We want a small ducted camera quadcopter for racing indoors through goggles. It's for people who fly around the living room in winter, near furniture, pets and each other. It's the 65 mm class, measured diagonally between motors. Keep it under 95 mm long and wide and under 50 mm high, so it goes through the usual gates and fits our carry box, and under 30 g ready to fly. It has to fly 4 minutes on a pack, drawing about 11 W on average, and push about twice its own weight at full throttle. People will fly it into walls, so it must still fly after a 2 m fall onto a wooden floor. The pilot should see ahead when the craft leans into a run.

Customers already own the packs: one 3.7 V lithium cell, 200 mAh, 45C, 11 x 6.5 mm in section and 46 mm long, with a BT2.0 connector on the end. Dealers stock boards with four holes on a 25.5 mm square, so keep that pattern. Control is at 2.4 GHz. Video goes out at 5.8 GHz to ordinary analogue goggles, at no more than 25 mW. Anything that wears out should be changed at the kitchen table without a soldering iron.

Plan on 60,000 a year, at no more than $35 each to build, pack included. We're a plastics shop with a small board line, and final assembly is by hand. Two limits: our toolroom can handle one side slide per mould at most, and there's no soldering on the final bench.

# The design

**What 30 g and 4 minutes allow**

Four minutes from 200 mAh means a mean current of 0.2 Ah / (4/60 h) = 3 A, or 11 W at 3.7 V. That takes the whole rated capacity, so every gram counts. I aim for 24 g: 6.7 g of motors, 5.4 g of pack, 2.6 g of small bought parts, and 9.3 g for all plastics, wires and loaded boards. Hover then asks 6 g of lift from each rotor. A 2 m fall brings 0.024 x 9.81 x 2 = 0.47 J.

**Brushed motors, because of the price**

Brushless motors last longer, but each needs three wires and a three-phase driver. At $35 with a camera and pack, I take brushed coreless motors, 6 x 15 mm, with one transistor and a freewheel diode each. Their brushes wear out, so every motor has its own plug.

The motor gives 0.68 mN m per ampere. In mean flight, 3 A less about 0.35 A for camera and logic leaves each 0.66 A from the cell. Pulsing puts about 0.93 A through the winding, or 0.63 mN m, too close to the 1.0 A rating to pass without a heat test. Full throttle takes 1.6 A and gives 1.1 mN m at 36,000 rpm, which is 4.1 W at the shaft. That is above the rating, so it is for bursts. If a third of that power reaches the air, momentum theory over the 712 mm² disc gives about 15 g a rotor, 2.5 times the weight. This needs a thrust stand.

There is no gearbox. The propeller presses onto the 0.8 mm shaft, which runs in the motor's two bronze bushes.

**Ducts around a pack**

A 65 mm diagonal gives a 46 mm square of motors. The pack could lie on top, but at 46 mm long it would run through the camera's foot or lift the camera by its own 6.5 mm and a wall, which uses up the 50 mm height. It hangs underneath instead, lengthwise. Its half width is 5.5 mm, and a duct throat of 15.95 mm radius begins 7.05 mm from the centre line, so the air passes beside the pack.

The propeller is 30.8 mm across and runs nearly 0.6 mm inside the duct. The bell mouth flares to 18.3 mm radius, and its lip stands above the blades. That makes the craft 2 x (23 + 18.3) = 82.6 mm wide.

**One frame, no slides**

Separate arms and guards would add joints and hand work. The frame is one PP moulding: ducts, struts, motor holders, board posts and battery bay. PP bends in a crash, and at 0.9 g/cm³ it is a fifth lighter than nylon. Walls are about 0.7 mm.

The closed battery bay would normally need a slide. Here the strap under the cell lies between the two bridges over it when seen from above, so two mould halves form the loop. One half forms the underside, the other the bell mouths, motor bores and inside of the strap. Where the halves shut on each other at the holders' windows and the strap, the edges lean 3 degrees.

Each motor presses down into a collar between four crush ribs, 5.9 mm across for a 6 mm can. Two legs join under it as a foot, and the windows between them let the lead out. The strap's floor is a spring with a ramped rib that presses the cell up against the bridges. Two lugs in front stop the cell where I estimate the centre of mass 1.5 mm behind the middle.

**A soft board and a firm camera**

The motors shake at 36,000 / 60 = 600 Hz, and the gyroscope sits on the flight board. The board therefore floats in four silicone grommets on the 25.5 mm square, turned 45 degrees so that its corners reach between the ducts. The camera mount bears on three of the frame's posts, not on the board.

The camera is fixed 15 degrees up. A hinge would add pieces and a setting that slips in a crash. When the craft leans 15 degrees, the lens looks level, and the forward pull is tan 15 = 0.27 of the weight.

Case and mounting plate are one PA6 moulding. Its one slide draws to the rear and forms the inside. The two camera boards push in from behind and snap past two hooks, which bend about 0.45 mm over 5.2 mm. With a 0.8 mm arm that is 1.5 x 0.8 x 0.45 / 5.2² = 2% strain, which nylon takes.

**Propellers and canopy**

The propellers are PA6, two of each hand, with blades about 0.6 mm thick so that they fill. A blade of about 0.05 g pulls with some 6 N at 36,000 rpm. Over about 4 mm² at the root that is 1.5 MPa.

The canopy is vacuum-formed PC, 0.3 mm thick. The same cover moulded in PC at the frame's 0.7 mm would weigh 2.3 times as much. It hangs on a peg at each side of the mount, held by a small rubber ring.

**Current, leads and aerials**

Four motors at 1.6 A plus camera and logic come to about 6.7 A. The BT2.0 connector carries 9 A, and so does the cell (45 x 0.2). The motor plugs carry 2 A. A blocked motor would draw 3.7 V / 0.71 ohm = 5.2 A, so the controller watches the total current and disarms within 20 ms.

Each motor's twisted pair climbs its holder under a silicone band and crosses below the duct to the board. The battery wires are pinched in a fork at the tail, which takes the pull off their solder. The control aerial is a quarter wave, 300 / 2.4 / 4 = 31 mm, and lies inside the canopy's spine. The video aerial's quarter wave is 13 mm and stands behind the camera.

**Building and mending it**

Motors go into the frame from above, lead first, then the bands. The flight board drops onto its posts and takes the rear screw, and the motors plug in from below. The camera snaps into its mount, and the mount takes three screws. Propellers, canopy, rings and battery follow. All soldering is done on the board line.

To change a motor, unplug it, roll the band off and push the can up from its windows. The propeller comes up with it, on the shaft.

**Check against the brief**

- Length and width under 95 mm: met, 82.6 mm.
- Height under 50 mm: met, about 43 mm to the top of the video aerial.
- Under 30 g: met by the mass budget, 24 g.
- 4 minutes at 11 W: to be tested on a new pack. The sum comes to 4.0 minutes with nothing in reserve, and the controller lands the craft before the cell is empty, so even a new pack may fall short and a tired pack will. The brief's figures leave no room for wear: 11 W x 4/60 h is 0.73 Wh, and a full pack holds 3.7 V x 0.2 Ah = 0.74 Wh. The mean draw has to come below 11 W, by less weight or better blades.
- Twice its weight in thrust: to be tested, estimated at 2.5.
- 2 m fall: to be tested. The feet sit right under the motors, and a squashed duct can touch its propeller. The duct's give has to be worked out against the 0.55 mm gap, and its wall thickened if they touch.
- Near people and pets: open. The ducts guard the blades from the side, but fingers and tails can reach in from above and below. The frame still needs guard bars there, removable above so that propellers and motors can come out, or proof that a strike does no harm.
- View ahead: met at 15 degrees of lean. In a hover the lens looks up.
- Packs and board pattern: met. The bay takes 11 x 6.5 x 46 mm, the plug is BT2.0, and the posts stand on the 25.5 mm square.
- Radio: to be tested, both the 25 mW limit and the range.
- Worn parts without soldering: met for motors and propellers, missed for the battery plug, whose wires are soldered to the board. Before release they need a plug-in connector at the board that carries the same 9 A, so that plug and wires are changed together. Three things have to be worked out: a keyed pair, because swapped wires would reverse the supply; its place in the 7.5 mm between the camera's socket and the rear grommet, where the USB socket sits on the other face of the board; and the bend of the wires under the canopy. The model still lacks this connector.
- One slide at most: met, none in the frame and one in the mount.
- No soldering on the final bench: met.
- $35: not costed. Parts, moulding and bench time have to be priced at 60,000 a year. Brushed motors, the fixed camera and the slide-free frame serve it.

Two trade-offs remain. The USB socket is covered by the battery, so set-up means drawing the pack out. A propeller must be levered off against the motor's face, because pulling on it can bring the motor out.

design.py (build123d, millimetres) builds the pieces and their assembly, and ends with product, the parts list, where each made piece names the folder of its shop programs. Its other words: bodies: what moves as one, the first standing still; joins: how the copies of a body hold; joints: a tree, each at 0 in the pose drawn; flexible: thin and springy; cables: drawn only; order: each copy with the way it comes from, and how far; show: about six seconds of the product at work; yearly: how many are made in a year; spec: the ratings, loads, sizes and flows of such a product; drives: what moves each axis; balances: it walks, flies, swims or balances; tolerances: datums, sizes and fits that matter, by piece. Part 1 of 2:

FILE: design.py
"""Ducted 65 mm camera quadcopter. The nose points to -y, the craft's left to +x."""

import functools
import math

from build123d import *


# ---------------------------------------------------------------- rotors
MOTOR_PITCH = 46
ROTOR = MOTOR_PITCH / 2
# name: side in x, side in y, turn seen from above (1 anticlockwise), angle of a blade
ROTORS = {
    "front left": (1, -1, -1, 57),
    "front right": (-1, -1, 1, 61),
    "rear right": (-1, 1, -1, 58),
    "rear left": (1, 1, 1, 16),
}
ROTOR_XY = [(sx * ROTOR, sy * ROTOR) for sx, sy, _, _ in ROTORS.values()]

# ---------------------------------------------------------------- frame
DRAFT = 0.6
SLOPE = math.tan(math.radians(DRAFT))
RING_SLOPE = 2 * SLOPE  # more draft on the large curved walls
SHUT_OFF = 3  # the lean of an edge along which the mould's halves shut on each other
SHUT_SLOPE = math.tan(math.radians(SHUT_OFF))
WALL = 0.7
DUCT_R, DUCT_Z = 15.95, 14.8  # throat, lower rim
THROAT_Z, FLARE_Z = 17.3, 19.4  # the throat ends, the bell mouth begins
LIP_R, LIP_Z, DUCT_TOP = 18.3, 22.7, 23.05
GUSSET_R = 18.6  # ribs rise to the lip inside this circle
EJECTORS, EJECTOR_R, EJECTOR_D, MARK_DEPTH = 4, 17.3, 1.7, 0.1  # shallow round marks in each bell mouth, on the diagonals
STRUTS, STRUT_ANGLE, STRUT_Z = 3, -4.5, 16.4
STRUT_WIDTH, STRUT_RISE, STRUT_EDGE, STRUT_ROOT = 1.9, 1.3, 0.3, 3.2
STRUT_LOW = STRUT_Z - STRUT_RISE / 2
HOLDER_D, HOLDER_TOP, COLLAR_Z = 7.3, 17.2, 11
HOLDER_BORE, HOLDER_BAND = 5.9, (-0.12, 0.05)  # over the ribs, and how far under and over that it may come
CRUSH_WIDTH, CRUSH_LEAD, CRUSH_ANGLE = 0.6, 0.7, 36  # four crush ribs with a lead-in, which hold the 6 mm can with 12 N
CRUSH_Z, CRUSH_LAND = 7, 2.5  # they begin in the windows, are straight so far up into the collar
STIRRUP_FLOOR, STIRRUP_ROUND, STIRRUP_ANGLE = 0.8, 1.7, 45
STIRRUP_WIDTH = 3.6  # at the foot; the legs widen toward the collar by the shut-off's lean
SEAT_D, SEAT_Z = 4.8, 1.6  # ledge under the motor
WEB_APEX, WEB_R, WEB_TOP, WEB_Z, WEB_SPAN, WEB_BLEND = 29.4, 13.6, 18.9, 15.5, 21, 1.2
RIB_TOP, RIB_Z, BAR_Z = 17.5, 15.5, 14.85  # the cross bars under the posts are deeper than the braces
HOLE_PITCH = 25.5  # the usual square of 65 mm flight boards
POST = HOLE_PITCH / math.sqrt(2)
POST_D, PILOT_D, PAD_D, PAD_Z, POST_SPIGOT = 2.4, 1.0, 4.0, 18, 0.3
BAY_WIDTH, BAY_HEIGHT, BAY_Z = 11, 6.5, 6.8  # 1S stick cell, 11 x 6.5, 1 mm under the USB socket
BAY_ROOF, BAY_PINCH = BAY_Z + BAY_HEIGHT, 0.04  # the strap's legs centre the cell, and give way to a wide one
STRAP_GAP = 0.4
STRAP_Z = BAY_Z - STRAP_GAP
GRIP_WIDTH, GRIP_PRESS, GRIP_RAMPS = 1.2, 0.35, (0.9, 2.6)  # the strap's floor is a spring: its ramped rib is drawn as moulded, and presses the cell against the bridges with 6 N
PACK_STOP_X, PACK_STOP_Z, PACK_STOP_CHEEK = 2.8, 10.8, 4.5  # two lugs under the front cross bar stop the cell where the craft balances to within 1.5
FORK_Y, FORK_T, FORK_WIDTH, FORK_Z = 23.2, 0.9, 5.6, 14.4  # a fork behind the rear post takes the pull on the battery lead
FORK_SLOT, FORK_FLOOR = 1.0, 15.5  # its slots pinch the 1.2 wires
RAIL_Y, RAIL_Z = (-5.6, 11), 12.8
STRAP_Y = (2, 8)
STRAP_LEAN = SHUT_SLOPE * (RAIL_Z - STRAP_Z + 1)  # each edge of the strap leans out so far on its way up to the rail
BRIDGES_Y = ((-2, 1.2), (8.8, 10.6))

# ---------------------------------------------------------------- propeller
PROP_D, BLADES, HUB_D, HUB_Z, HUB_HEIGHT, HUB_STRAIGHT = 30.8, 4, 6.5, 17.8, 10.2, 5.0
HUB_WALL, HUB_BOSS_D, HUB_TIP_D = 0.8, 2.3, 0.9
PROP_BORE, PROP_LANDS, PROP_BAND, BOSS_LIFT = 0.8, 0.75, 0.03, 0.2  # the bore and its three crush lands, both held within the band either way; they hold on the 0.8 shaft with 28 N
BLADE_EDGE, BLADE_SHOULDERS = 0.35, ((0.12, 0.9), (0.88, 0.95))  # blades 0.6 thick with blunt edges, so that nylon fills them
# radius, trailing edge across and up, leading edge across and up, thickness, camber
BLADE_ROWS = [
    (2.0, -1.6, 0.45, 2.0, 4.7, 0.7, 0.3),
    (3.8, -1.8, 0.5, 3.2, 4.8, 0.7, 0.45),
    (6.0, -1.9, 0.6, 3.9, 4.6, 0.65, 0.5),
    (8.5, -1.9, 0.8, 3.8, 4.2, 0.6, 0.45),
    (11.0, -1.9, 1.0, 3.2, 3.7, 0.6, 0.35),
    (13.5, -1.85, 1.2, 2.4, 3.2, 0.6, 0.25),
    (16.0, -1.8, 1.4, 1.5, 2.8, 0.6, 0.15),
]

# ---------------------------------------------------------------- motor, inside
MOTOR_D, MOTOR_L, MOTOR_WALL, CAP_PROUD = 6, 15, 0.25, 0.6
MOTOR_Z = SEAT_Z + CAP_PROUD + MOTOR_L
SHAFT_D, SHAFT_OUT, SHAFT_IN = 0.8, 4.5, 14.6
NOSE_D, NOSE_H, TUBE_D, TUBE_L = 2.2, 0.5, 1.9, 10.8
BUSH_D, BUSH_L = 1.5, 1.4
MAGNET_D, MAGNET_L, MAGNET_GAP = 4.3, 9.5, 0.9
COIL_D, COIL_WALL, COIL_TOP, COIL_L = 5.25, 0.35, 1.4, 10.4
COMMUTATOR_D, COMMUTATOR_Z, COMMUTATOR_DISC, COMMUTATOR_L = 1.4, 11.1, 0.7, 3.1
CAP_L, CAP_WALL, BRUSH_T = 2.8, 0.5, 0.08
LEAD_D, LEAD_ANGLE, TWIST_PITCH = 0.55, 262, 7
BAND_CORD, BAND_Z, BAND_BULGE = 0.8, 14.8, 0.75

# ---------------------------------------------------------------- flight board
PCB = 0.8
BOARD_SIDE, BOARD_Z, EAR_R, EAR_END = 27, 19.2, 3.1, 18.9
BOARD_TOP = BOARD_Z + PCB
GROMMET_D, GROMMET_WAIST, GROMMET_SQUEEZE = 4.3, 3.3, 0.4
PIN_PITCH, PIN_HOLE, PIN_OFFSET = 1.25, 0.5, 0.45  # Molex PicoBlade, 2 ways; the housing stands off its pins' line
SOCKET_SIZE, SOCKET_WALL, SOCKET_FLOOR, PLUG_TOP = (4.25, 3.2, 4.2), 0.4, 1.2, 5.6
SOCKET_X, SOCKET_Y = 12, 3.1
CAMERA_SOCKET_Y = 7.2
USB_Y, USB_SIZE, USB_LEGS, USB_LEG_HOLE = 12.7, (7.5, 2.5, 4.9), 7.2, 0.8  # USB micro-B
BATTERY_PAD, BATTERY_HOLE, BATTERY_LEAD_D = (4.9, 8.2), 1.0, 1.2  # AWG 24 wire
AERIAL_PAD, AERIAL_D, AERIAL_HOLE = (-8.8, 6.8), 0.5, 0.55

# ---------------------------------------------------------------- camera mount
PLATE_Z, PLATE_T = 21.4, 0.9
PLATE_TOP = PLATE_Z + PLATE_T
NOSE_R, ARM_R, SCREW_HOLE = 2.1, 2.9, 1.45
PLATE_WAIST = ((9.9, -7.2), (13.5, -5.0))
PEG_D, PEG_Z, PEG_END, PEG_SHOULDER_D, PEG_SHOULDER = 1.1, 19.6, 23.8, 2.2, 21.42
PEG_BARB_D, PEG_BARB_X = 1.45, 22.25  # the ring rolls over this barb, which keeps it squeezed against the canopy's tab
LUG_X, LUG_WIDTH, LUG_T = 20.3, 2.6, 0.7
TILT = 15
CASE = Pos(0, -1.9, 40.2) * Rot(-TILT, 0, 0)  # from the top front edge: y back along the lens, z up the face
LEVEL = CASE.inverse()  # the craft's frame, seen from the case
CASE_WIDTH, CASE_DEPTH, CASE_TALL, CASE_WALL, CASE_ROOM, CASE_ROUND = 18.8, 8.1, 21, 0.8, 16, 0.35
ROOM_WIDTH = CASE_WIDTH - 2 * CASE_WALL
LENS_DROP, LENS_HOLE = 7.2, 10.2
WINDOW_X = (-6.3, 1.0, -5.1)  # left and right at the top, left at the lens
SLOT_DROPS, SLOT_WIDTH, SLOT_START = (6.1, 11.7), 1.0, 3.1
HOOK_END, HOOK_BARB, FLOOR_HALF = 9.5, 0.65, 7.3
STOP_DROP, STOP_X, STOP_T, FLOOR_STOP = 3.6, 6.7, 0.7, (5.5, 3.4)  # ribs that stop the image board and guide both boards' edges
ROOF_RIBS, GUIDE_CRUSH, GUIDE_LEAD = ((-6.9, 6), (3.6, CASE_DEPTH), (6.9, CASE_DEPTH)), 0.03, 0.25  # place and length; how tight all guides are, and their lead-in
PIP_AT, PIP_D = (5.7, 4.5), 1.0  # a round mark in the roof
HOOD_X, HOOD_HEIGHT, HOOD_WALL, HOOD_FRONT, HOOD_HALF = -2.6, 2.6, 0.7, 5.6, (3.9, 5.9)
GUSSET_T, GUSSET_HEIGHT, GUSSET_TOE = 0.8, 3.5, -13.8

# ---------------------------------------------------------------- camera, in the case's frame
IMAGE_Y, IMAGE_SIZE = 2.4, (16, 12.4)
VIDEO_Y, VIDEO_WIDTH, VIDEO_DROP = 7.5, 17, (1.0, 15.9)
TAB_X, TAB_WIDTH, TAB_TOP = -2.8, 3.2, 2.9
HEADER_X, HEADER_Y, HEADER_PITCH, HEADER_HOLE = 6, 2, 1.27, 0.65
HEADER_PINS, GROUND_PINS = 3, 2  # supply and video at -x, ground at +x: the unlike rows let the boards stack one way only
HOOK_X, HOOK_CATCH = ROOM_WIDTH / 2 + 0.1, VIDEO_Y + PCB
STOP_Y = IMAGE_Y - 0.2  # the camera goes this far in, so that the hooks always latch
FOAM_X, FOAM_DROP, FOAM_SIZE = 7.3, sum(SLOT_DROPS) / 2, (1.4, 4)  # two pads hold it back against the middle of the hooks
HEADER_L = VIDEO_Y - IMAGE_Y - PCB
BUTTON_AT, BUTTON_SIZE = (7.0, -4.3), (2.7, 4.6, 1.8)
VIDEO_PADS, VIDEO_PAD_DROP = 1.6, 9.6
BARREL_D, BARREL_PITCH = 7, 0.35  # M7 x 0.35 board lens
RIM_D, RIM_L, NECK_D, NECK_L, LENS_FRONT, LENS_L, GLASS_D = 9.7, 2.8, 8.3, 0.7, -6.8, 7.4, 5.2
RIM_NOTCHES, RIM_NOTCH = 6, (0.5, 1.8, 0.7)  # grips for focusing, in the rim's rear edge: deep, wide, long
LENS_SEAT_D, LENS_SEAT_L, LENS_BASE_H = 8, 3.5, 1.4
WHIP_D, WHIP_FOOT, WHIP_TIP = 1.4, 0.2, (17.2, 6.4)

# ---------------------------------------------------------------- canopy
SHEET = 0.3
SKIRT_Z = BOARD_TOP + 1  # the skirt ends well above the soft-mounted board
TAB_Z, TAIL_Z = 15.6, 17.8
WING_TIP, WING_Z, WING_SWEEP, WING_DROOP = 21.5, 24, 0.125, 0.17  # height at the tip, fall to the rear and outward
WING_FRONT = ((21.5, -2.6), (13.2, -4.5))
LIP_RELIEF = (16.3, 18.8)  # the wings' front lips clear the mount's plate inside the first, and reach the skirt at the second
SKIRT_R, SKIRT_LEAN, TAB_LEAN, FRONT_LEAN = 19.15, 0.13, 0.05, 0.2
TAIL_Y, TAIL_START = 26.5, 22
TAIL_LINE = [(13, 27), (16.5, 24.7), (19.5, 22.6), (22.5, 20.9), (25.5, 19.8), (29, 19.0)]
SCOOP = [(18.6, 1.2), (13, 0.3), (9.9, 5.2), (6.6, 13)]
SCOOP_DEPTH = 0.5
# y, crest, and half width and height of the foot
SPINE_ROWS = [(4.5, 38.4, 5.3, 31), (7.5, 37.6, 4.7, 31), (11, 36, 3.8, 30.4), (14.5, 33.8, 3.2, 29.4),
              (18, 30.8, 2.9, 27), (21, 27.1, 2.5, 23.8), (23.3, 23.2, 1.7, 21), (25.2, 19.2, 0.8, 18)]
CHEEK_ROWS = [(2.5, 31.4, 9.0, 26), (5.5, 32.2, 8.8, 26), (9, 32.2, 7.6, 26), (12.5, 31.3, 6.1, 25.8),
              (16, 29.5, 4.6, 24.6), (19, 26.8, 3.6, 22.8), (22, 22.4, 2.6, 20.2)]
HUMPS = ((CHEEK_ROWS, 0.8), (SPINE_ROWS, 0.7))  # with how full their sections are
OPENING, OPENING_R = [(3, 8.2), (10.2, 5.4), (10.4, 2.2), (13.1, -4.2), (13.3, -9)], 2.2
PEG_HOLE = 1.5
RING_BORE, RING_CORD = 1, 0.8

# ---------------------------------------------------------------- battery and screws
CELL_L, CELL_CAP = 42, 4
CELL_END = WALL / 2 - POST + SLOPE * (BAY_ROOF - PACK_STOP_Z) + CELL_L + CELL_CAP  # its nose lies on the stops
POWER_NOSE, POWER_PLUG, POWER_PITCH, POWER_PIN = (5, 2.6, 3.5), (6.2, 3.8, 8), 2.4, 1.0  # BT2.0 power connector, 9 A: sleeves on the pack, pins on the craft
SCREW_D, SCREW_L, SCREW_FLANGE, SCREW_HEAD = 1.2, 4, 3.9, 2.3

UP = (Align.CENTER, Align.CENTER, Align.MIN)
DOWN = (Align.CENTER, Align.CENTER, Align.MAX)


def drafted(x0, x1, y0, y1, z0, z1):
    """A block with these sizes at z0 that widens up to z1 by the draft."""
    grow = 2 * SLOPE * (z1 - z0)
    with BuildPart() as block:
        with BuildSketch(Plane.XY.offset(z1)):
            with Locations(((x0 + x1) / 2, (y0 + y1) / 2)):
                Rectangle(abs(x1 - x0) + grow, abs(y1 - y0) + grow)
        extrude(amount=z0 - z1, taper=DRAFT)
    return block.part


def turned(points):
    """A body of revolution about z from its (radius, height) corners."""
    with BuildPart() as body:
        with BuildSketch(Plane.XZ):
            Polygon(*points, align=None)
        revolve(axis=Axis.Z)
    return body.part


def camber_point(tail, nose, camber, share=0.5, above=0.0):
    """The point that far above the mean line, at a share of the chord from the tail."""
    tail, chord = Vector(*tail), Vector(*nose) - Vector(*tail)
    return tail + chord * share + Vector(-chord.Y, chord.X).normalized() * (4 * camber * share * (1 - share) + above)


def aerofoil(plane, tail, nose, edge, thickness, camber, shoulders=()):
    """A section with a small upright land at each edge, for the mould's parting. shoulders: (share of the chord, of the thickness)."""
    stations = sorted([(0.5, 1), *shoulders])
    back, belly = ([camber_point(tail, nose, camber, share, side * full * thickness / 2) for share, full in stations] for side in (1, -1))
    tail, nose, land = Vector(*tail), Vector(*nose), Vector(0, edge / 2)
    with BuildSketch(plane) as section:
        with BuildLine():
            Spline(tail + land, *back, nose + land)
            Line(nose + land, nose - land)
            Spline(nose - land, *belly[::-1], tail - land)
            Line(tail - land, tail + land)
        make_face()
    return section.sketch


# ================================================================ frame
def duct_wall():
    """The ring with its bell mouth."""
    inner, outer = DUCT_R + 0.03, DUCT_R + WALL - 0.05 + RING_SLOPE * (FLARE_Z - DUCT_Z)
    with BuildPart() as ring:
        with BuildSketch(Plane.XZ):
            with BuildLine():
                Polyline((outer, FLARE_Z), (DUCT_R + WALL - 0.05, DUCT_Z), (DUCT_R, DUCT_Z), (DUCT_R, THROAT_Z), (inner, FLARE_Z))
                bell = TangentArc((inner, FLARE_Z), (LIP_R - 0.6, DUCT_TOP - 0.1), tangent=(SLOPE, 1))
                ThreePointArc(bell @ 1, (LIP_R - 0.25, DUCT_TOP), (LIP_R, LIP_Z))
                TangentArc((outer, FLARE_Z), (LIP_R, LIP_Z), tangent=(RING_SLOPE, 1))
            make_face()
        revolve(axis=Axis.Z)
    return ring.part


def holder_windows():
    """The two windows between a holder's legs, from under the foot up to the collar."""
    foot, head = (STIRRUP_WIDTH / 2 + SHUT_SLOPE * z for z in (-1, COLLAR_Z))
    with BuildPart() as windows:
        with BuildSketch(Plane.XZ.rotated((0, 0, STIRRUP_ANGLE))):
            Polygon((foot, -1), (HOLDER_D, -1), (HOLDER_D, COLLAR_Z), (head, COLLAR_Z), align=None)
            mirror(about=Plane.YZ)
        extrude(amount=HOLDER_D, both=True)
    return windows.part


def motor_holder():
    """A collar with two legs that join under the motor as its foot."""
    top = HOLDER_D / 2
    foot = top - SLOPE * STRUT_LOW
    with BuildPart() as holder:
        with BuildSketch(Plane.XZ) as outline:
            Polygon((0, 0), (foot, 0), (top, STRUT_LOW), (top - 0.05, HOLDER_TOP), (0, HOLDER_TOP), align=None)
            fillet(outline.vertices().group_by(Axis.Y)[0].sort_by(Axis.X)[-1], STIRRUP_ROUND)
        revolve(axis=Axis.Z)
        add(holder_windows(), mode=Mode.SUBTRACT)
    return holder.part


def motor_room():
    """The drafted bore. Its crush ribs run from the windows up to the mouth, so the core pin draws without an undercut."""
    low = HOLDER_BORE / 2
    high = low + SLOPE * (HOLDER_TOP - SEAT_Z)
    land, lead = COLLAR_Z + CRUSH_LAND, HOLDER_TOP - CRUSH_LEAD
    with BuildPart() as rib:
        with BuildSketch(Plane.YZ):
            with Locations((0, CRUSH_Z)):
                Trapezoid(CRUSH_WIDTH, HOLDER_TOP - CRUSH_Z, 90 - DRAFT, align=(Align.CENTER, Align.MIN))
        extrude(amount=HOLDER_D / 2)
        with BuildSketch(Plane.XZ):
            Polygon((low, CRUSH_Z), (high + 0.1, CRUSH_Z), (high + 0.1, HOLDER_TOP), (high, HOLDER_TOP - 0.1), (low + SLOPE * (lead - land), lead), (low, land), align=None)
        extrude(amount=CRUSH_WIDTH, both=True, mode=Mode.INTERSECT)
    with BuildPart() as room:
        add(turned([(0, STIRRUP_FLOOR), (SEAT_D / 2 - 0.1, STIRRUP_FLOOR), (SEAT_D / 2, SEAT_Z), (low, SEAT_Z), (high, HOLDER_TOP), (0, HOLDER_TOP)]))
        for side in (1, -1):
            with PolarLocations(0, 2, STIRRUP_ANGLE + side * CRUSH_ANGLE):
                add(rib.part, mode=Mode.SUBTRACT)
    return room.part


def ejector_marks():
    """What the ejectors' tips take out of the bell mouth."""
    with BuildPart() as marks:
        with Locations((0, 0, FLARE_Z + 1)), PolarLocations(EJECTOR_R, EJECTORS, 180 / EJECTORS):
            Cylinder(EJECTOR_D / 2, DUCT_TOP - FLARE_Z, align=UP)
        add(Pos(0, 0, -MARK_DEPTH) * duct_wall(), mode=Mode.SUBTRACT)
    return marks.part


def rotor_cell():
    """The rear left duct with its slanted struts and motor holder, about its own axis."""
    section = aerofoil(Plane.YZ.offset(STRUT_ROOT), (-STRUT_WIDTH / 2, STRUT_LOW),
                       (STRUT_WIDTH / 2, STRUT_LOW + STRUT_RISE), STRUT_EDGE, WALL, 0)
    with BuildPart() as strut:
        extrude(section, amount=DUCT_R + WALL / 2 - STRUT_ROOT, dir=(1, 0, 0))
    with BuildPart() as cell:
        add(duct_wall())
        add(ejector_marks(), mode=Mode.SUBTRACT)
        add(motor_holder())
        with PolarLocations(0, STRUTS, STRUT_ANGLE):
            add(strut.part)
        add(motor_room(), mode=Mode.SUBTRACT)
    return cell.part


def quartered(part):
    """The part and its mirror images in the other three quarters."""
    with BuildPart() as whole:
        add(part)
        mirror(about=Plane.YZ)
        mirror(about=Plane.XZ)
    return whole.part


def rib_heights(top, blend=0.0):
    """How high ribs stand: to top between the ducts, and up to the lip beside them."""
    with BuildPart() as cone:
        with BuildSketch(Plane.XZ) as outline:
            Polygon((0, top - 1), (GUSSET_R + 3, top - 1), (GUSSET_R + 3, top), (GUSSET_R, top), (LIP_R, LIP_Z), (0, LIP_Z), align=None)
            if blend:
                fillet(outline.vertices().sort_by_distance((GUSSET_R, top, 0))[0], blend)
        revolve(axis=Axis.Z)
    with BuildPart() as heights:
        Box(3 * MOTOR_PITCH, 3 * MOTOR_PITCH, top, align=UP)
        with Locations(*ROTOR_XY):
            add(cone.part)
    return heights.part


def outer_web():
    """The curved tie between the rear ducts."""
    inner, outer, grow = WEB_R + 0.05, WEB_R + WALL - 0.05, RING_SLOPE * (LIP_Z - DUCT_Z)
    ring = turned([(inner, DUCT_Z), (outer, DUCT_Z), (outer + grow, LIP_Z), (inner - grow, LIP_Z)])
    with BuildPart() as web:
        with BuildSketch(Plane.XZ.offset(-ROTOR)):
            with BuildLine():
                ThreePointArc((-WEB_SPAN / 2, DUCT_Z), (0, WEB_Z), (WEB_SPAN / 2, DUCT_Z))
                Polyline((WEB_SPAN / 2, DUCT_Z), (WEB_SPAN / 2, LIP_Z), (-WEB_SPAN / 2, LIP_Z), (-WEB_SPAN / 2, DUCT_Z))
            make_face()
        extrude(amount=-(WEB_APEX + WEB_R - ROTOR))
        add(Pos(0, WEB_APEX + WEB_R) * ring, mode=Mode.INTERSECT)
        add(rib_heights(WEB_TOP, WEB_BLEND), mode=Mode.INTERSECT)
    return web.part


def trough(wall, y0, y1):
    """The inside of the battery bay, or with a wall its outside."""
    with BuildPart() as block:
        add(drafted(-BAY_WIDTH / 2 + BAY_PINCH - wall, BAY_WIDTH / 2 - BAY_PINCH + wall, y0 - wall, y1, STRAP_Z - wall, RIB_TOP))
        fillet(block.edges().group_by(Axis.Z)[0].filter_by(Axis.Y), 0.4 + wall)
    return block.part


def battery_bay():
    """Two rails with a bar in front, two bridges over the cell and a sprung strap under it."""
    back, front = STRAP_Y[1], STRAP_Y[0]
    with BuildPart() as bay:
        add(trough(WALL, *RAIL_Y))
        add(trough(0, RAIL_Y[0], RAIL_Y[1] + 1), mode=Mode.SUBTRACT)
        with BuildSketch(Plane.YZ):
            Polygon((RAIL_Y[0] - 1, RIB_TOP), (RAIL_Y[0] - 1, BAR_Z), (RAIL_Y[0] + 0.2, BAR_Z), (BRIDGES_Y[0][0], RAIL_Z), (front - STRAP_LEAN, RAIL_Z), (front, STRAP_Z - 1),
                    (back, STRAP_Z - 1), (back + STRAP_LEAN, RAIL_Z), (RAIL_Y[1] + 1, RAIL_Z), (RAIL_Y[1] + 1, RIB_TOP), align=None)
        extrude(amount=BAY_WIDTH, both=True, mode=Mode.INTERSECT)
        for y0, y1 in BRIDGES_Y:
            with Locations((0, (y0 + y1) / 2, BAY_ROOF)):
                Box(BAY_WIDTH + WALL, y1 - y0, WALL, align=UP)
        with BuildSketch(Plane.YZ):
            Polygon((front + 0.2, STRAP_Z), (back - 0.2, STRAP_Z), (back - 0.2 - GRIP_RAMPS[1], BAY_Z + GRIP_PRESS), (front + 0.2 + GRIP_RAMPS[0], BAY_Z + GRIP_PRESS), align=None)
        extrude(amount=GRIP_WIDTH / 2, both=True)
    return bay.part


def stop_cheek():
    """The front left duct's wall runs on down as a gusset for the cell's stop."""
    lean, rear = SLOPE * (DUCT_Z - PACK_STOP_Z), WALL / 2 - POST
    with BuildPart() as cheek:
        with BuildSketch(Plane.YZ):
            Polygon((rear, PACK_STOP_Z), (rear + lean, DUCT_Z), (rear - PACK_STOP_CHEEK, DUCT_Z), (rear - WALL - 0.2, PACK_STOP_Z), align=None)
        extrude(amount=ROTOR, dir=(1, 0, 0))
        with Locations((ROTOR, -ROTOR)):
            add(turned([(DUCT_R + lean, PACK_STOP_Z), (DUCT_R + WALL - 0.05 - lean, PACK_STOP_Z), (DUCT_R + WALL - 0.05, DUCT_Z), (DUCT_R, DUCT_Z)]), mode=Mode.INTERSECT)
    return cheek.part


def fork_slots(length):
    """The two slots for the battery lead, with flared mouths."""
    half, mouth = FORK_SLOT / 2, RIB_TOP - 0.3
    with BuildPart() as slots:
        with BuildSketch(Plane.XZ.offset(-FORK_Y)), GridLocations(POWER_PITCH, 0, 2, 1):
            Polygon((-half, FORK_FLOOR), (half, FORK_FLOOR), (half, mouth), (half + 0.2, RIB_TOP), (-half - 0.2, RIB_TOP), (-half, mouth), align=None)
        extrude(amount=length / 2, both=True)
    return slots.part


def cradle_ribs():
    """Cross bars between the ducts, the ties and braces from the battery bay to them, the cell's stops and the lead's fork."""
    rail = BAY_WIDTH / 2 + WALL / 2
    with BuildPart() as ribs:
        with PolarLocations(0, 4):
            add(drafted(-7.4, 7.4, POST - WALL / 2, POST + WALL / 2, BAR_Z, LIP_Z))
        add(drafted(-WALL / 2, WALL / 2, POST, FORK_Y, BAR_Z, LIP_Z))
        add(drafted(-FORK_WIDTH / 2, FORK_WIDTH / 2, FORK_Y - FORK_T / 2, FORK_Y + FORK_T / 2, FORK_Z, LIP_Z))
        for side in (1, -1):
            add(drafted(side * PACK_STOP_X, side * 7.4, -POST - WALL / 2, -POST + WALL / 2, PACK_STOP_Z, LIP_Z))
            add(drafted(side * (rail - WALL / 2 + 0.2), side * (rail + WALL / 2 + 0.2), RAIL_Y[1] - 0.4, POST, BAR_Z + 0.1, LIP_Z))
            for end in (1, -1):
                with Locations(Pos(side * (rail + 0.1), end * (rail + 0.1)) * Rot(0, 0, math.degrees(math.atan2(end, side)))):
                    add(drafted(0, 8, -WALL / 2, WALL / 2, RIB_Z, LIP_Z))
        add(rib_heights(RIB_TOP), mode=Mode.INTERSECT)
        add(fork_slots(2 * FORK_T), mode=Mode.SUBTRACT)
        add(battery_bay())
    return ribs.part


def inside_ducts(floor):
    """All that lies in a duct above that height, out to the middle of its wall."""
    middle = DUCT_R + WALL / 2
    return turned([(0, floor), (middle, floor), (middle, FLARE_Z + 1), (middle + 0.55, FLARE_Z + 2.2), (LIP_R - 0.35, LIP_Z - 0.05),
                   (LIP_R - 0.35, DUCT_TOP + 1), (0, DUCT_TOP + 1)])


def post(top):
    """A pad for the grommet, and a post with a tapered pilot for the screw."""
    r, foot = POST_D / 2, BAR_Z - 0.1
    return turned([(PILOT_D / 2 - SLOPE * (top - foot), foot), (r, foot), (r, PAD_Z - 1.0), (PAD_D / 2, PAD_Z - WALL), (PAD_D / 2, PAD_Z), (r, PAD_Z),
                   (r - SLOPE * (top - PAD_Z), top - 0.3), (r - 0.2, top), (PILOT_D / 2 + 0.15, top), (PILOT_D / 2, top - 0.3)])


POSTS = [(0, -POST, PLATE_Z + POST_SPIGOT), (POST, 0, PLATE_Z + POST_SPIGOT), (-POST, 0, PLATE_Z + POST_SPIGOT), (0, POST, PLATE_Z)]


@functools.cache
def make_frame():
    with BuildPart() as frame:
        add(cradle_ribs())
        with PolarLocations(0, 4):
            add(outer_web())
        with Locations(*ROTOR_XY):
            add(inside_ducts(0), mode=Mode.SUBTRACT)
        add(quartered(Pos(ROTOR, ROTOR) * rotor_cell()))
        add([stop_cheek(), stop_cheek().mirror(Plane.YZ)])
        for x, y, top in POSTS:
            with Locations((x, y)):
                Cylinder(PILOT_D / 2 + 0.2, top, align=UP, mode=Mode.SUBTRACT)
                add(post(top))
    return frame.part


# ================================================================ propellers
def hub_body(radius, height, tip):
    """An ogive on a short cylinder."""
    with BuildPart() as hub:
        with BuildSketch(Plane.XZ):
            with BuildLine():
                Polyline((tip, height), (0, height), (0, 0), (radius, 0), (radius, HUB_STRAIGHT))
                Spline((radius, HUB_STRAIGHT), (tip, height), tangents=((-0.02, 1), (-1, 0.7)))
            make_face()
        revolve(axis=Axis.Z)
    return hub.part


@functools.cache
def make_propeller_ccw():
    sections = [aerofoil(Plane.YZ.offset(r), (ty, tz), (ly, lz), BLADE_EDGE, thick, camber, BLADE_SHOULDERS) for r, ty, tz, ly, lz, thick, camber in BLADE_ROWS]
    with BuildPart() as blade:
        loft(sections)
        Cylinder(PROP_D / 2, HUB_HEIGHT, align=UP, mode=Mode.INTERSECT)
    room, boss, deep = HUB_D / 2 - HUB_WALL, HUB_BOSS_D / 2, HUB_HEIGHT - 2.6
    with BuildPart() as propeller:
        add(hub_body(HUB_D / 2, HUB_HEIGHT, HUB_TIP_D / 2), rotation=(0, 0, 60))
        with PolarLocations(0, BLADES):
            add(blade.part)
        # The hub is cored out from below round the boss
        add(turned([(0, 0), (room, 0), (room - 0.08, HUB_STRAIGHT + 0.6), (boss + 0.6, deep), (boss + 0.1, deep), (boss, BOSS_LIFT), (0, BOSS_LIFT)]), mode=Mode.SUBTRACT)
        # The shaft bottoms in the bore, which keeps the boss 0.3 off the motor's nose
        with BuildSketch(Plane.XY.offset(BOSS_LIFT)):
            Circle(PROP_BORE / 2)
            RegularPolygon(PROP_LANDS / 2, 3, major_radius=False, mode=Mode.INTERSECT)
        extrude(amount=MOTOR_Z + SHAFT_OUT - HUB_Z - BOSS_LIFT, mode=Mode.SUBTRACT)
        with Locations((0, 0, BOSS_LIFT)):
            Cone(PROP_BORE / 2 + 0.2, PROP_LANDS / 2 - 0.05, 0.45, align=UP, mode=Mode.SUBTRACT)
    return propeller.part


@functools.cache
def make_propeller_cw():
    with BuildPart() as propeller:
        add(make_propeller_ccw())
        mirror(about=Plane.XZ, mode=Mode.REPLACE)
    return propeller.part


# ================================================================ motor: the can's front face is z = 0
def make_motor_can():
    r = MOTOR_D / 2
    with BuildPart() as can:
        Cylinder(r, MOTOR_L, align=DOWN)
        fillet(can.edges().group_by(Axis.Z)[-1], 0.4)
        with Locations((0, 0, -0.5)):
            Cylinder(r - MOTOR_WALL, MOTOR_L, align=DOWN, mode=Mode.SUBTRACT)
        Cylinder(NOSE_D / 2, NOSE_H, align=UP)
        Cylinder(TUBE_D / 2, TUBE_L, align=DOWN)
        Hole(BUSH_D / 2)
        with Locations((0, 0, -MOTOR_L)):
            Box(0.8, MOTOR_D, 0.8, rotation=(0, 0, -25), mode=Mode.SUBTRACT)  # staking notches
    return can.part


def sleeve(outer, bore, length):
    with BuildPart() as tube:
        Cylinder(outer / 2, length, align=DOWN)
        Hole(bore / 2)
    return tube.part


def make_motor_magnet():
    return sleeve(MAGNET_D, TUBE_D, MAGNET_L)


def make_motor_bush():
    return sleeve(BUSH_D, SHAFT_D + 0.04, BUSH_L)


def make_motor_winding():
    return sleeve(COIL_D, COIL_D - 2 * COIL_WALL, COIL_L)


def make_motor_commutator():
    with BuildPart() as commutator:
        Cylinder(COIL_D / 2 - COIL_WALL, COMMUTATOR_DISC, align=DOWN)
        Cylinder(COMMUTATOR_D / 2, COMMUTATOR_L, align=DOWN)
        Cylinder(BUSH_D / 2 - 0.05, COMMUTATOR_Z - TUBE_L - 0.1, align=UP)  # thrust collar
        Hole(SHAFT_D / 2)
    return commutator.part


def make_motor_shaft():
    with BuildPart() as shaft:
        with Locations((0, 0, SHAFT_OUT)):
            Cylinder(SHAFT_D / 2, SHAFT_OUT + SHAFT_IN, align=DOWN)
        chamfer(shaft.edges().filter_by(GeomType.CIRCLE), 0.1)
    return shaft.part


def make_motor_cap():
    inside = MOTOR_D / 2 - MOTOR_WALL
    with BuildPart() as cap:
        with Locations((0, 0, -MOTOR_L)):
            Cylinder(MOTOR_D / 2 - 0.05, CAP_PROUD, align=DOWN)
            Cylinder(inside, CAP_L, align=UP)
        with Locations((0, 0, -SHAFT_IN - 0.05)):
            Cylinder(inside - CAP_WALL, CAP_L, align=UP, mode=Mode.SUBTRACT)
    return cap.part


def make_motor_brush():
    """A leaf that trails on a commutator which turns clockwise."""
    with BuildPart() as brush:
        with Locations((-0.7, COMMUTATOR_D / 2 + BRUSH_T / 2, -COMMUTATOR_Z - COMMUTATOR_L + 0.9)):
            Box(3.6, BRUSH_T, 0.8)
        Cylinder(MOTOR_D / 2 - MOTOR_WALL - CAP_WALL, MOTOR_L, align=DOWN, mode=Mode.INTERSECT)
    return brush.part


def make_motor_brush_ccw():
    with BuildPart() as brush:
        add(make_motor_brush())
        mirror(about=Plane.YZ, mode=Mode.REPLACE)
    return brush.part


def make_wire_band():
    """A silicone ring, drawn out to +x by the motor's leads."""
    r = HOLDER_D / 2 - 0.05
    with BuildSketch() as inside:
        Circle(r)
        with Locations((r + BAND_BULGE - 1.6, 0)):
            Circle(1.6)
        make_hull()
    with BuildPart() as band:
        with BuildSketch():
            add(inside.sketch)
            offset(amount=BAND_CORD)
            add(inside.sketch, mode=Mode.SUBTRACT)
        extrude(amount=BAND_CORD / 2, both=True)
        fillet(band.edges().filter_by(Axis.Z, reverse=True), 0.35)
    return band.part


# ================================================================ flight board and what stands on it
# Each socket's place on the board, between its pins: z points away from the board, pin 1 lies at -x.
# Plus is on pin 1 of every socket: each motor's own hand sets the way it turns.
SOCKET_TURNS = [90 + 90 * sy - 45 * sx * sy for sx, sy, _, _ in ROTORS.values()]
MOTOR_SOCKETS = [Pos(sx * SOCKET_X, sy * SOCKET_Y, BOARD_Z) * Rot(0, 0, turn) * Rot(180, 0, 0) for (sx, sy, _, _), turn in zip(ROTORS.values(), SOCKET_TURNS)]
CAMERA_SOCKET = Pos(0, CAMERA_SOCKET_Y, BOARD_TOP) * Rot(0, 0, 180)


def flight_board_outline():
    with BuildSketch() as outline:
        Rectangle(BOARD_SIDE, BOARD_SIDE, rotation=45)
        with PolarLocations(POST, 4):
            Circle(EAR_R)
        fillet([v for v in outline.vertices() if Vector(v).length < POST], 1.0)
        Rectangle(2 * EAR_END, 2 * EAR_END, mode=Mode.INTERSECT)
        with PolarLocations(POST, 4):
            Circle(GROMMET_WAIST / 2, mode=Mode.SUBTRACT)
    return outline.sketch


def make_flight_board():
    pins = [(place * Pos(side * PIN_PITCH / 2, 0)).position for place in (*MOTOR_SOCKETS, CAMERA_SOCKET) for side in (1, -1)]
    with BuildPart() as board:
        extrude(flight_board_outline(), amount=PCB, dir=(0, 0, 1))
        with Locations(*[(p.X, p.Y) for p in pins]):
            Hole(PIN_HOLE / 2)
        with Locations((USB_LEGS / 2, USB_Y), (-USB_LEGS / 2, USB_Y)):
            Hole(USB_LEG_HOLE / 2)
        with Locations(BATTERY_PAD, (-BATTERY_PAD[0], BATTERY_PAD[1])):
            Hole(BATTERY_HOLE / 2)
        with Locations(AERIAL_PAD):
            Hole(AERIAL_HOLE / 2)
    return board.part


def make_grommet():
    """At its free height, so drawn into the pad below and into the plate or screw above."""
    with BuildPart() as grommet:
        with Locations((0, 0, -GROMMET_SQUEEZE / 2)):
            Cylinder(GROMMET_D / 2, PLATE_Z - PAD_Z + GROMMET_SQUEEZE, align=UP)
        fillet(grommet.edges().filter_by(GeomType.CIRCLE), 0.4)
        with Locations((0, 0, BOARD_Z - PAD_Z)):
            Cylinder(GROMMET_D, PCB, align=UP, mode=Mode.SUBTRACT)
            Cylinder(GROMMET_WAIST / 2, PCB, align=UP)
        Hole(POST_D / 2 - 0.03)
    return grommet.part


def make_socket():
    """Molex PicoBlade 53047-0210, with a key slot in one wall; its tails are clipped 0.5 over the board."""
    width, depth, height = SOCKET_SIZE
    with BuildPart() as socket:
        with Locations((0, PIN_OFFSET)):
            Box(width, depth, height, align=UP)
        with Locations((0, PIN_OFFSET, SOCKET_FLOOR)):
            Box(width - 2 * SOCKET_WALL, depth - 2 * SOCKET_WALL, height, align=UP, mode=Mode.SUBTRACT)
            with Locations((0, depth / 2, 1)):
                Box(1.2, 2 * SOCKET_WALL, height, align=UP, mode=Mode.SUBTRACT)
        with Locations((0, 0, -PCB - 0.5)), GridLocations(PIN_PITCH, 0, 2, 1):
            Cylinder(PIN_HOLE / 2 - 0.05, PCB + 0.5 + height - 0.8, align=UP)
    return socket.part


def make_plug():
    """Molex PicoBlade 51021-0200, about its socket's origin."""
    width, depth, height = SOCKET_SIZE
    with BuildPart() as plug:
        with Locations((0, PIN_OFFSET, SOCKET_FLOOR)):
            Box(width - 2 * SOCKET_WALL, depth - 2 * SOCKET_WALL, PLUG_TOP - SOCKET_FLOOR, align=UP)
            with Locations((0, depth / 2 - SOCKET_WALL, 1.1)):
                Box(1.1, 2 * SOCKET_WALL, PLUG_TOP - SOCKET_FLOOR - 1.1, align=UP)
        chamfer(plug.edges().group_by(Axis.Z)[0], 0.3)
        with Locations((0, PIN_OFFSET, PLUG_TOP)):
            Box(width, depth - 2 * SOCKET_WALL, 0.7, align=DOWN)
        with GridLocations(PIN_PITCH, 0, 2, 1):
            Cylinder(PIN_HOLE / 2 - 0.05, height - 0.6, align=UP, mode=Mode.SUBTRACT)
            with Locations((0, 0, PLUG_TOP)):
                Box(0.9, 1.1, 0.5, align=DOWN, mode=Mode.SUBTRACT)
    return plug.part


def make_usb_socket():
    """USB micro-B, upright: a 6.9 x 1.85 mouth with its tongue."""
    width, depth, height = USB_SIZE
    with BuildPart() as usb:
        with BuildSketch() as shell:
            Rectangle(width, depth)
            chamfer(shell.vertices().group_by(Axis.Y)[0], 0.9)
            fillet(shell.vertices(), 0.5)
        extrude(amount=height)
        with BuildSketch(Plane.XY.offset(height)) as mouth:
            Rectangle(6.9, 1.85)
            chamfer(mouth.vertices().group_by(Axis.Y)[0], 0.75)
            with Locations((0, 0.3)):
                Rectangle(5, 0.6, mode=Mode.SUBTRACT)
        extrude(amount=-3.5, mode=Mode.SUBTRACT)
        with GridLocations(USB_LEGS, 0, 2, 1):
            Box(0.3, 0.6, PCB, align=DOWN)
    return usb.part


def wire(points, tangents, d):
    with BuildPart() as swept:
        with BuildLine():
            path = Spline(*points, tangents=tangents)
        with BuildSketch(Plane(path @ 0, z_dir=path % 0)):
            Circle(d / 2)
        sweep()
    return swept.part


def make_receiver_aerial():
    """A quarter wave of wire that lies up inside the canopy's spine, and ends short of the driver's way to the rear screw."""
    with BuildPart() as aerial:
        add(wire([(0, 0, PCB + 0.5), (0.9, 0.4, 3.8), (4.6, 0.6, 8.5), (6.5, -0.3, 13.4), (8.3, 1, 16.5), (9.4, 4.4, 15.3), (10.4, 7.4, 11.6), (10.9, 7.8, 9)], ((0, 0, 1), (0.15, 0, -1)), AERIAL_D))
        Cylinder(AERIAL_D / 2, PCB + 0.5, align=UP)
    return aerial.part


def make_screw():
    """A washer-head screw for plastics, with a cross recess."""
    with BuildPart() as screw:
        add(turned([(0, -SCREW_L), (0.3, -SCREW_L), (SCREW_D / 2, 0.5 - SCREW_L), (SCREW_D / 2, 0), (SCREW_FLANGE / 2, 0), (SCREW_FLANGE / 2, 0.35),
                    (SCREW_HEAD / 2, 0.4), (SCREW_HEAD / 2 - 0.1, 0.65), (SCREW_HEAD / 4, 0.8), (0, 0.8)]))
        for angle in (0, 90):
            with BuildSketch(Plane.XZ.rotated((0, 0, angle))):
                Polygon((-0.8, 0.9), (-0.25, 0.1), (0.25, 0.1), (0.8, 0.9), align=None)
            extrude(amount=0.17, both=True, mode=Mode.SUBTRACT)
    return screw.part


# ================================================================ camera mount
def along_lens(y):
    """The plane square to the lens at that depth in the case: x across, y up the face; its normal points forward."""
    return Plane.XZ.offset(-y)


def case_room(length):
    """The inside of the case, with draft toward its open back."""
    with BuildPart() as room:
        for y in (CASE_WALL, length):
            grow = 2 * SLOPE * (y - CASE_WALL)
            with BuildSketch(along_lens(y)):
                with Locations((0, -(CASE_ROOM + CASE_WALL) / 2)):
                    RectangleRounded(ROOM_WIDTH + grow, CASE_ROOM - CASE_WALL + grow, 0.2)
        loft(ruled=True)
    return room.part


def keyhole():
    """The lens hole and the window above it, through the front wall."""
    with BuildPart() as hole:
        with BuildSketch(along_lens(-0.2)):
            with Locations((0, -LENS_DROP)):
                Circle(LENS_HOLE / 2)
            Polygon((WINDOW_X[0], 0.1), (WINDOW_X[2] + 0.1, -LENS_DROP), (WINDOW_X[1], -LENS_DROP), (WINDOW_X[1], 0.1), align=None)
        extrude(amount=-CASE_WALL - 0.25)
    return hole.part


def hood_plan(inset, low, high):
    """The guard round the aerial's foot, or with an inset its inside."""
    narrow, wide = (half - inset for half in HOOD_HALF)
    with BuildPart() as hood:
        with BuildSketch(Plane.XY.offset(low)) as plan:
            with Locations((HOOD_X, 0)):
                Polygon((-narrow + inset / -3, HOOD_FRONT + inset), (narrow + inset / 3, HOOD_FRONT + inset), (wide - 0.7, CASE_DEPTH - 0.7), (wide, CASE_DEPTH),
                        (-wide, CASE_DEPTH), (0.7 - wide, CASE_DEPTH - 0.7), align=None)
            fillet(plan.vertices().group_by(Axis.Y)[0], 1.6 - inset)
        extrude(amount=high - low)
    return hood.part


def hook_slots():
    """The round-ended slots that free the hooks; they widen to the rear for draft."""
    half, start, end = SLOT_WIDTH / 2, SLOT_START + SLOT_WIDTH / 2, HOOK_END + 1
    with BuildPart() as slots:
        for drop in SLOT_DROPS:
            with BuildSketch(Plane.YZ):
                with BuildLine():
                    ThreePointArc((start, half - drop), (SLOT_START, -drop), (start, -half - drop))
                    Polyline((start, -half - drop), (end, -half - drop - 0.075), (end, half - drop + 0.075), (start, half - drop))
                make_face()
        extrude(amount=CASE_WIDTH / 2 + 0.5, both=True)
    return slots.part


def hook_blades():
    """The two ways up through the floor by which the mould forms the hooks' catches."""
    tall = CASE_TALL + 2 - SLOT_DROPS[0] - SLOT_WIDTH / 2 + 0.2
    grow = SLOPE * tall
    with BuildPart() as blades:
        with BuildSketch(Plane.XY.offset(-CASE_TALL - 2)):
            with Locations(*[(side * (FLOOR_HALF + HOOK_X) / 2, (CASE_WALL + HOOK_CATCH) / 2) for side in (1, -1)]):
                Rectangle(HOOK_X - FLOOR_HALF + 2 * grow, HOOK_CATCH - CASE_WALL + 2 * grow)
        extrude(amount=tall, taper=DRAFT)
    return blades.part


def case_front():
    with BuildSketch() as front:
        Trapezoid(CASE_WIDTH + 2 * SLOPE * CASE_TALL, CASE_TALL, 90 - DRAFT, align=(Align.CENTER, Align.MAX))
    return front.sketch

def case_outside():
    """The camera case as a solid; it runs on down into the plate."""
    tall, knee = CASE_TALL, SLOT_DROPS[1] + SLOT_WIDTH / 2
    with BuildPart() as case:
        with BuildSketch(Plane.YZ):
            Polygon((0.1, 0), (0.1 - SLOPE * tall, -tall), (CASE_DEPTH + (tall - knee) * math.tan(math.radians(TILT + 1)), -tall), (CASE_DEPTH, -knee),
                    (HOOK_END, -knee), (HOOK_END, -SLOT_DROPS[0]), (CASE_DEPTH, -SLOT_DROPS[0]), (CASE_DEPTH, 0), align=None)
        extrude(amount=CASE_WIDTH, both=True)
        extrude(along_lens(-1) * case_front(), amount=-2 * CASE_DEPTH, mode=Mode.INTERSECT)
        front, top = case.faces().sort_by(Axis.Y)[0], case.faces().sort_by(Axis.Z)[-1]
        fillet([e for e in {*front.edges(), *top.edges()} if e.center().Z > 1 - tall and e.center().Y < CASE_DEPTH - 1], CASE_ROUND)
    return case.part


def board_guides():
    """Ribs on floor, sides and roof. They stop the image board, and grip the edges of both boards so that the camera keeps its tilt."""
    root, behind, lead = CASE_WALL - 0.2, IMAGE_Y + PCB + 0.1, CASE_DEPTH - GUIDE_LEAD
    floor, wall, roof = -CASE_ROOM - 0.2, ROOM_WIDTH / 2 + 0.2, 0.2 - CASE_WALL
    image_side, video_side = IMAGE_SIZE[0] / 2 - GUIDE_CRUSH, VIDEO_WIDTH / 2 - GUIDE_CRUSH
    image_foot, video_foot, head = GUIDE_CRUSH - LENS_DROP - IMAGE_SIZE[1] / 2, GUIDE_CRUSH - VIDEO_DROP[1], -VIDEO_DROP[0] - GUIDE_CRUSH
    with BuildPart() as ribs:
        with BuildSketch(Plane.YZ.offset(FLOOR_STOP[0])):
            Polygon((root, floor), (HOOK_CATCH + GUIDE_LEAD, floor), (HOOK_CATCH - 0.1, video_foot), (VIDEO_Y - 1.7, video_foot), (behind, image_foot), (STOP_Y, image_foot),
                    (STOP_Y, floor + FLOOR_STOP[1]), (root, floor + FLOOR_STOP[1]), align=None)
        extrude(amount=STOP_T / 2, both=True)
        with BuildSketch(Plane.XY.offset(-STOP_DROP)):
            Polygon((STOP_X, root), (wall, root), (wall, CASE_DEPTH), (video_side, lead), (video_side, VIDEO_Y - 1.7), (image_side, behind), (image_side, STOP_Y), (STOP_X, STOP_Y), align=None)
        extrude(amount=STOP_T / 2, both=True)
        mirror(about=Plane.YZ)
        for x, length in ROOF_RIBS:
            with BuildSketch(Plane.YZ.offset(x)):
                Polygon((root, head), (length - GUIDE_LEAD, head), (length, roof), (root, roof), align=None)
            extrude(amount=STOP_T / 2, both=True)
    return ribs.part


def case_shell():
    with BuildPart() as case:
        add(case_outside())
        add(hood_plan(0, 0, HOOD_HEIGHT))
        add(hood_plan(HOOD_WALL, -2 * CASE_WALL, HOOD_HEIGHT), mode=Mode.SUBTRACT)
        add(case_room(2 * CASE_DEPTH), mode=Mode.SUBTRACT)
        add(keyhole(), mode=Mode.SUBTRACT)
        add(board_guides())
        with Locations(PIP_AT):
            Cylinder(PIP_D / 2, MARK_DEPTH, align=DOWN, mode=Mode.SUBTRACT)
        catch, tip = HOOK_CATCH, HOOK_X - HOOK_BARB
        with BuildSketch(Plane.XY.offset(-SLOT_DROPS[0])):
            Polygon((HOOK_X + 0.2, catch), (HOOK_X + 0.2, HOOK_END), (HOOK_X, HOOK_END), (tip, catch + 0.25), (tip, catch), align=None)
            mirror(about=Plane.YZ)
        extrude(amount=SLOT_DROPS[0] - SLOT_DROPS[1], dir=(0, 0, 1))
        add(hook_slots(), mode=Mode.SUBTRACT)
    return case.part


def case_underside():
    """What is cored out under the case's slanting floor, and the room behind that floor."""
    width = ROOM_WIDTH + 0.3
    notch = width / 2 - FLOOR_HALF + 0.2
    with BuildPart() as hollow:
        with Locations((0, CASE_WALL, -CASE_ROOM - CASE_WALL)):
            Box(width, 2 * CASE_DEPTH, 5, align=(Align.CENTER, Align.MIN, Align.MAX))
        with Locations((0, CASE_DEPTH + 0.6, -CASE_ROOM + 1)):
            Box(width, CASE_DEPTH, 5, align=(Align.CENTER, Align.MIN, Align.MAX))
        # The ways for the hooks' blades are open to the rear: the floor stands on the front wall, free of the side walls
        with Locations((0, HOOK_CATCH, -CASE_ROOM)), GridLocations(width - notch, 0, 2, 1):
            Box(notch, CASE_DEPTH, 4, align=(Align.CENTER, Align.MIN, Align.MAX))
    return hollow.part


def plate_outline():
    (x0, y0), (x1, y1) = PLATE_WAIST
    with BuildSketch() as outline:
        with BuildLine():
            nose = CenterArc((0, -POST), NOSE_R, -90, 55)
            ear = CenterArc((POST, 0), ARM_R, -68, 158)
            ThreePointArc(nose @ 1, (5.6, -12.9), (x0, y0))
            Polyline((x0, y0), (x1, y1), ear @ 0)
            Polyline(ear @ 1, (0, ARM_R), nose @ 0)
        make_face()
        mirror(about=Plane.YZ)
    return outline.sketch


def peg():
    """The lug and peg for the canopy's left tab, about the peg's axis."""
    tall = (PLATE_TOP - PEG_Z) / math.cos(math.radians(TILT)) - 0.5
    with BuildPart() as lug:
        with BuildSketch(Plane.YZ.offset(LUG_X)):
            Circle(LUG_WIDTH / 2)
            Rectangle(LUG_WIDTH, tall, align=(Align.CENTER, Align.MIN))
        extrude(amount=LUG_T)
        with Locations(Pos(LUG_X, 0, 0) * Rot(0, 90, 0)):
            Cylinder(PEG_SHOULDER_D / 2, PEG_SHOULDER - LUG_X, align=UP)
            Cylinder(PEG_D / 2, PEG_END - LUG_X, align=UP)
        fillet(lug.edges().group_by(Axis.X)[-1], 0.3)
        with Locations(Pos(PEG_BARB_X, 0, 0) * Rot(0, 90, 0)):
            Cone(PEG_BARB_D / 2, PEG_D / 2 - 0.05, 0.9, align=UP)
    return lug.part


@functools.cache
def make_camera_mount():
    """In the case's frame, which is the mould's: the plate lies aslant, and its edges and holes follow the draw."""
    foot = CASE.position.Y - (CASE.position.Z - PLATE_TOP) * math.tan(math.radians(TILT))
    middle = LEVEL * Pos(0, 0, PLATE_Z + PLATE_T / 2)
    with BuildPart() as stiffeners:
        with BuildSketch(Plane.YZ):
            with BuildLine():  # the blend at the foot of the front wall
                blend = RadiusArc((foot - 0.7, PLATE_TOP), (foot + 0.05, PLATE_TOP + 0.55), -0.9)
                Polyline(blend @ 1, (foot + 0.3, PLATE_TOP + 0.55), (foot + 0.2, PLATE_TOP - 0.2), (foot - 0.7, PLATE_TOP - 0.2), blend @ 0)
            make_face()
        extrude(amount=ROOM_WIDTH / 2 + 0.3, both=True)
        with BuildSketch(Plane.YZ):
            Polygon((GUSSET_TOE, PLATE_TOP - 0.1), (foot + 0.2, PLATE_TOP - 0.1),
                    (foot + 0.2 + GUSSET_HEIGHT * math.tan(math.radians(TILT)), PLATE_TOP + GUSSET_HEIGHT), align=None)
        extrude(amount=GUSSET_T / 2, both=True)
    with BuildPart() as mount:
        add(case_shell())
        split(bisect_by=Plane(LEVEL * Pos(0, 0, PLATE_Z)), keep=Keep.TOP)
        extrude(middle * plate_outline(), amount=PLATE_T / 2 / math.cos(math.radians(TILT)), dir=(0, 0, 1), both=True)
        add(case_underside(), mode=Mode.SUBTRACT)
        add(hook_blades(), mode=Mode.SUBTRACT)
        add(LEVEL * stiffeners.part)
        with Locations((LEVEL * Pos(0, 0, PEG_Z)).position):
            add([peg(), peg().mirror(Plane.YZ)])
        for x, y, _ in POSTS[:3]:
            with Locations((LEVEL * Pos(x, y, (PLATE_TOP + PLATE_Z + POST_SPIGOT) / 2)).position):
                Cylinder(SCREW_HOLE / 2, 2 * PLATE_T, mode=Mode.SUBTRACT)
            with Locations(LEVEL * Pos(x, y, PLATE_Z)):  # seats on the posts
                Cone(POST_D / 2 + 0.15, POST_D / 2, POST_SPIGOT, align=UP, mode=Mode.SUBTRACT)
    return mount.part


# ================================================================ camera: each board's z points to the rear
def on_case(x, y, z):
    """A place in the case with z to the rear and y down the face."""
    return CASE * Pos(x, y, z) * Rot(-90, 0, 0)


HEADER_PINS_XY = [(side * HEADER_X, HEADER_Y + (k - (pins - 1) / 2) * HEADER_PITCH) for side, pins in ((-1, HEADER_PINS), (1, GROUND_PINS)) for k in range(pins)]


def image_board_outline():
    with BuildSketch() as outline:
        RectangleRounded(*IMAGE_SIZE, 0.8)
    return outline.sketch


def video_board_outline():
    top, bottom = (drop - LENS_DROP for drop in VIDEO_DROP)
    with BuildSketch() as outline:
        with Locations((0, (top + bottom) / 2)):
            RectangleRounded(VIDEO_WIDTH, bottom - top, 0.6)
        with Locations((TAB_X, -LENS_DROP - TAB_TOP)):
            RectangleRounded(TAB_WIDTH, 6, 0.4, align=(Align.CENTER, Align.MIN))
        fillet([v for v in outline.vertices() if abs(v.Y - top) < 0.01 and abs(v.X - TAB_X) < TAB_WIDTH], 0.5)
    return outline.sketch


def camera_board(outline):
    with BuildPart() as board:
        extrude(outline, amount=PCB, dir=(0, 0, 1))
        with Locations(*HEADER_PINS_XY):
            Hole(HEADER_HOLE / 2)
    return board.part


def make_image_board():
    return camera_board(image_board_outline())


def make_video_board():
    return camera_board(video_board_outline())


def pin_row(pins):
    with BuildPart() as header:
        Box(2.0, pins * HEADER_PITCH, HEADER_L, align=UP)
        with Locations((0, 0, HEADER_L / 2)), GridLocations(0, HEADER_PITCH, 1, pins):
            Box(0.4, 0.4, HEADER_L + 2 * PCB + 0.6)
    return header.part


def make_header():
    return pin_row(HEADER_PINS)


def make_ground_header():
    return pin_row(GROUND_PINS)


def make_camera_foam():
    """Drawn as fitted: squeezed by 30% from its free 2.3."""
    with BuildPart() as pad:
        Box(*FOAM_SIZE, IMAGE_Y - CASE_WALL, align=DOWN)
    return pad.part


def make_lens_holder():
    """Stands on the image board at z = 0 and reaches forward, over the sensor."""
    with BuildPart() as holder:
        with BuildSketch():
            RectangleRounded(LENS_SEAT_D + 0.2, LENS_SEAT_D + 0.2, 0.8)
        extrude(amount=-LENS_BASE_H)
        Cylinder(LENS_SEAT_D / 2, LENS_SEAT_L, align=DOWN)
        Hole(BARREL_D / 2)
    return holder.part


def make_lens_barrel():
    """Its front face is z = 0."""
    rim, neck, glass = RIM_D / 2, NECK_D / 2, GLASS_D / 2
    with BuildPart() as barrel:
        add(turned([(rim - 0.3, 0), (rim, 0.3), (rim, RIM_L - 0.2), (rim - 0.2, RIM_L), (neck, RIM_L), (neck, RIM_L + NECK_L), (BARREL_D / 2, RIM_L + NECK_L),
                    (BARREL_D / 2, LENS_L), (1.4, LENS_L), (1.4, 2.2), (glass, 2.2), (glass, 0.8), (glass + 0.4, 0.8), (rim - 0.9, 0.25), (rim - 0.9, 0)]))
        with Locations((0, 0, RIM_L)), PolarLocations(rim, RIM_NOTCHES):
            Box(*RIM_NOTCH, align=(Align.MAX, Align.CENTER, Align.MAX), mode=Mode.SUBTRACT)
    return barrel.part


def make_lens_glass():
    glass = GLASS_D / 2
    with BuildPart() as lens:
        with BuildSketch(Plane.XZ):
            with BuildLine():
                TangentArc((0, 0.2), (glass, 0.9), tangent=(1, 0))
                Polyline((glass, 0.9), (glass, 2.2), (1.3, 2.2))
                TangentArc((0, 1.4), (1.3, 2.2), tangent=(1, 0))
                Line((0, 1.4), (0, 0.2))
            make_face()
        revolve(axis=Axis.Z)
    return lens.part


def make_channel_button():
    width, length, height = BUTTON_SIZE
    with BuildPart() as button:
        Box(width, length, height, align=UP)
        chamfer(button.edges().filter_by(Axis.Z), 0.3)
        with Locations((width / 2, 0, height / 2 + 0.1)):
            Box(2.2, 1.8, 1.1)
    return button.part


def make_video_aerial():
    """In the case's frame; its foot lies on the back of the video board's tab. No plane runs into the tab, so feed and whip stand free for a quarter wave of 13 mm."""
    y = VIDEO_Y + PCB + WHIP_D / 2
    with BuildPart() as whip:
        with BuildLine(Plane.YZ.offset(TAB_X)):
            FilletPolyline((y, WHIP_FOOT), (y, 3.3), WHIP_TIP, radius=2.4)
        with BuildSketch(Plane.XY.offset(WHIP_FOOT)):
            with Locations((TAB_X, y)):
                Circle(WHIP_D / 2)
        sweep()
    return whip.part


def make_aerial_sleeve():
    """Shrunk over the tab and the aerial's foot, in the case's frame."""
    back = VIDEO_Y + PCB
    with BuildPart() as shrunk:
        with BuildSketch(Plane.XY.offset(-0.4)):
            with Locations((TAB_X, back + 0.35)):
                Ellipse(3.0, 1.75)
        with BuildSketch(Plane.XY.offset(TAB_TOP + 0.5)):
            with Locations((TAB_X, back + 0.2)):
                Ellipse(2.7, 1.6)
        loft()
        with Locations((TAB_X, VIDEO_Y + PCB / 2, 0)):
            Box(TAB_WIDTH, PCB, 8, mode=Mode.SUBTRACT)
        with Locations((TAB_X, back + WHIP_D / 2 - 0.1, 0)):
            Box(WHIP_D, WHIP_D + 0.2, 8, mode=Mode.SUBTRACT)
        split(bisect_by=Plane((0, back, TAB_TOP + 0.4), z_dir=(0, 1.3, 1)), keep=Keep.BOTTOM)
    return shrunk.part


# ================================================================ canopy
FORM_Z = TAB_Z - 2  # the canopy's bodies reach down to here before they are trimmed
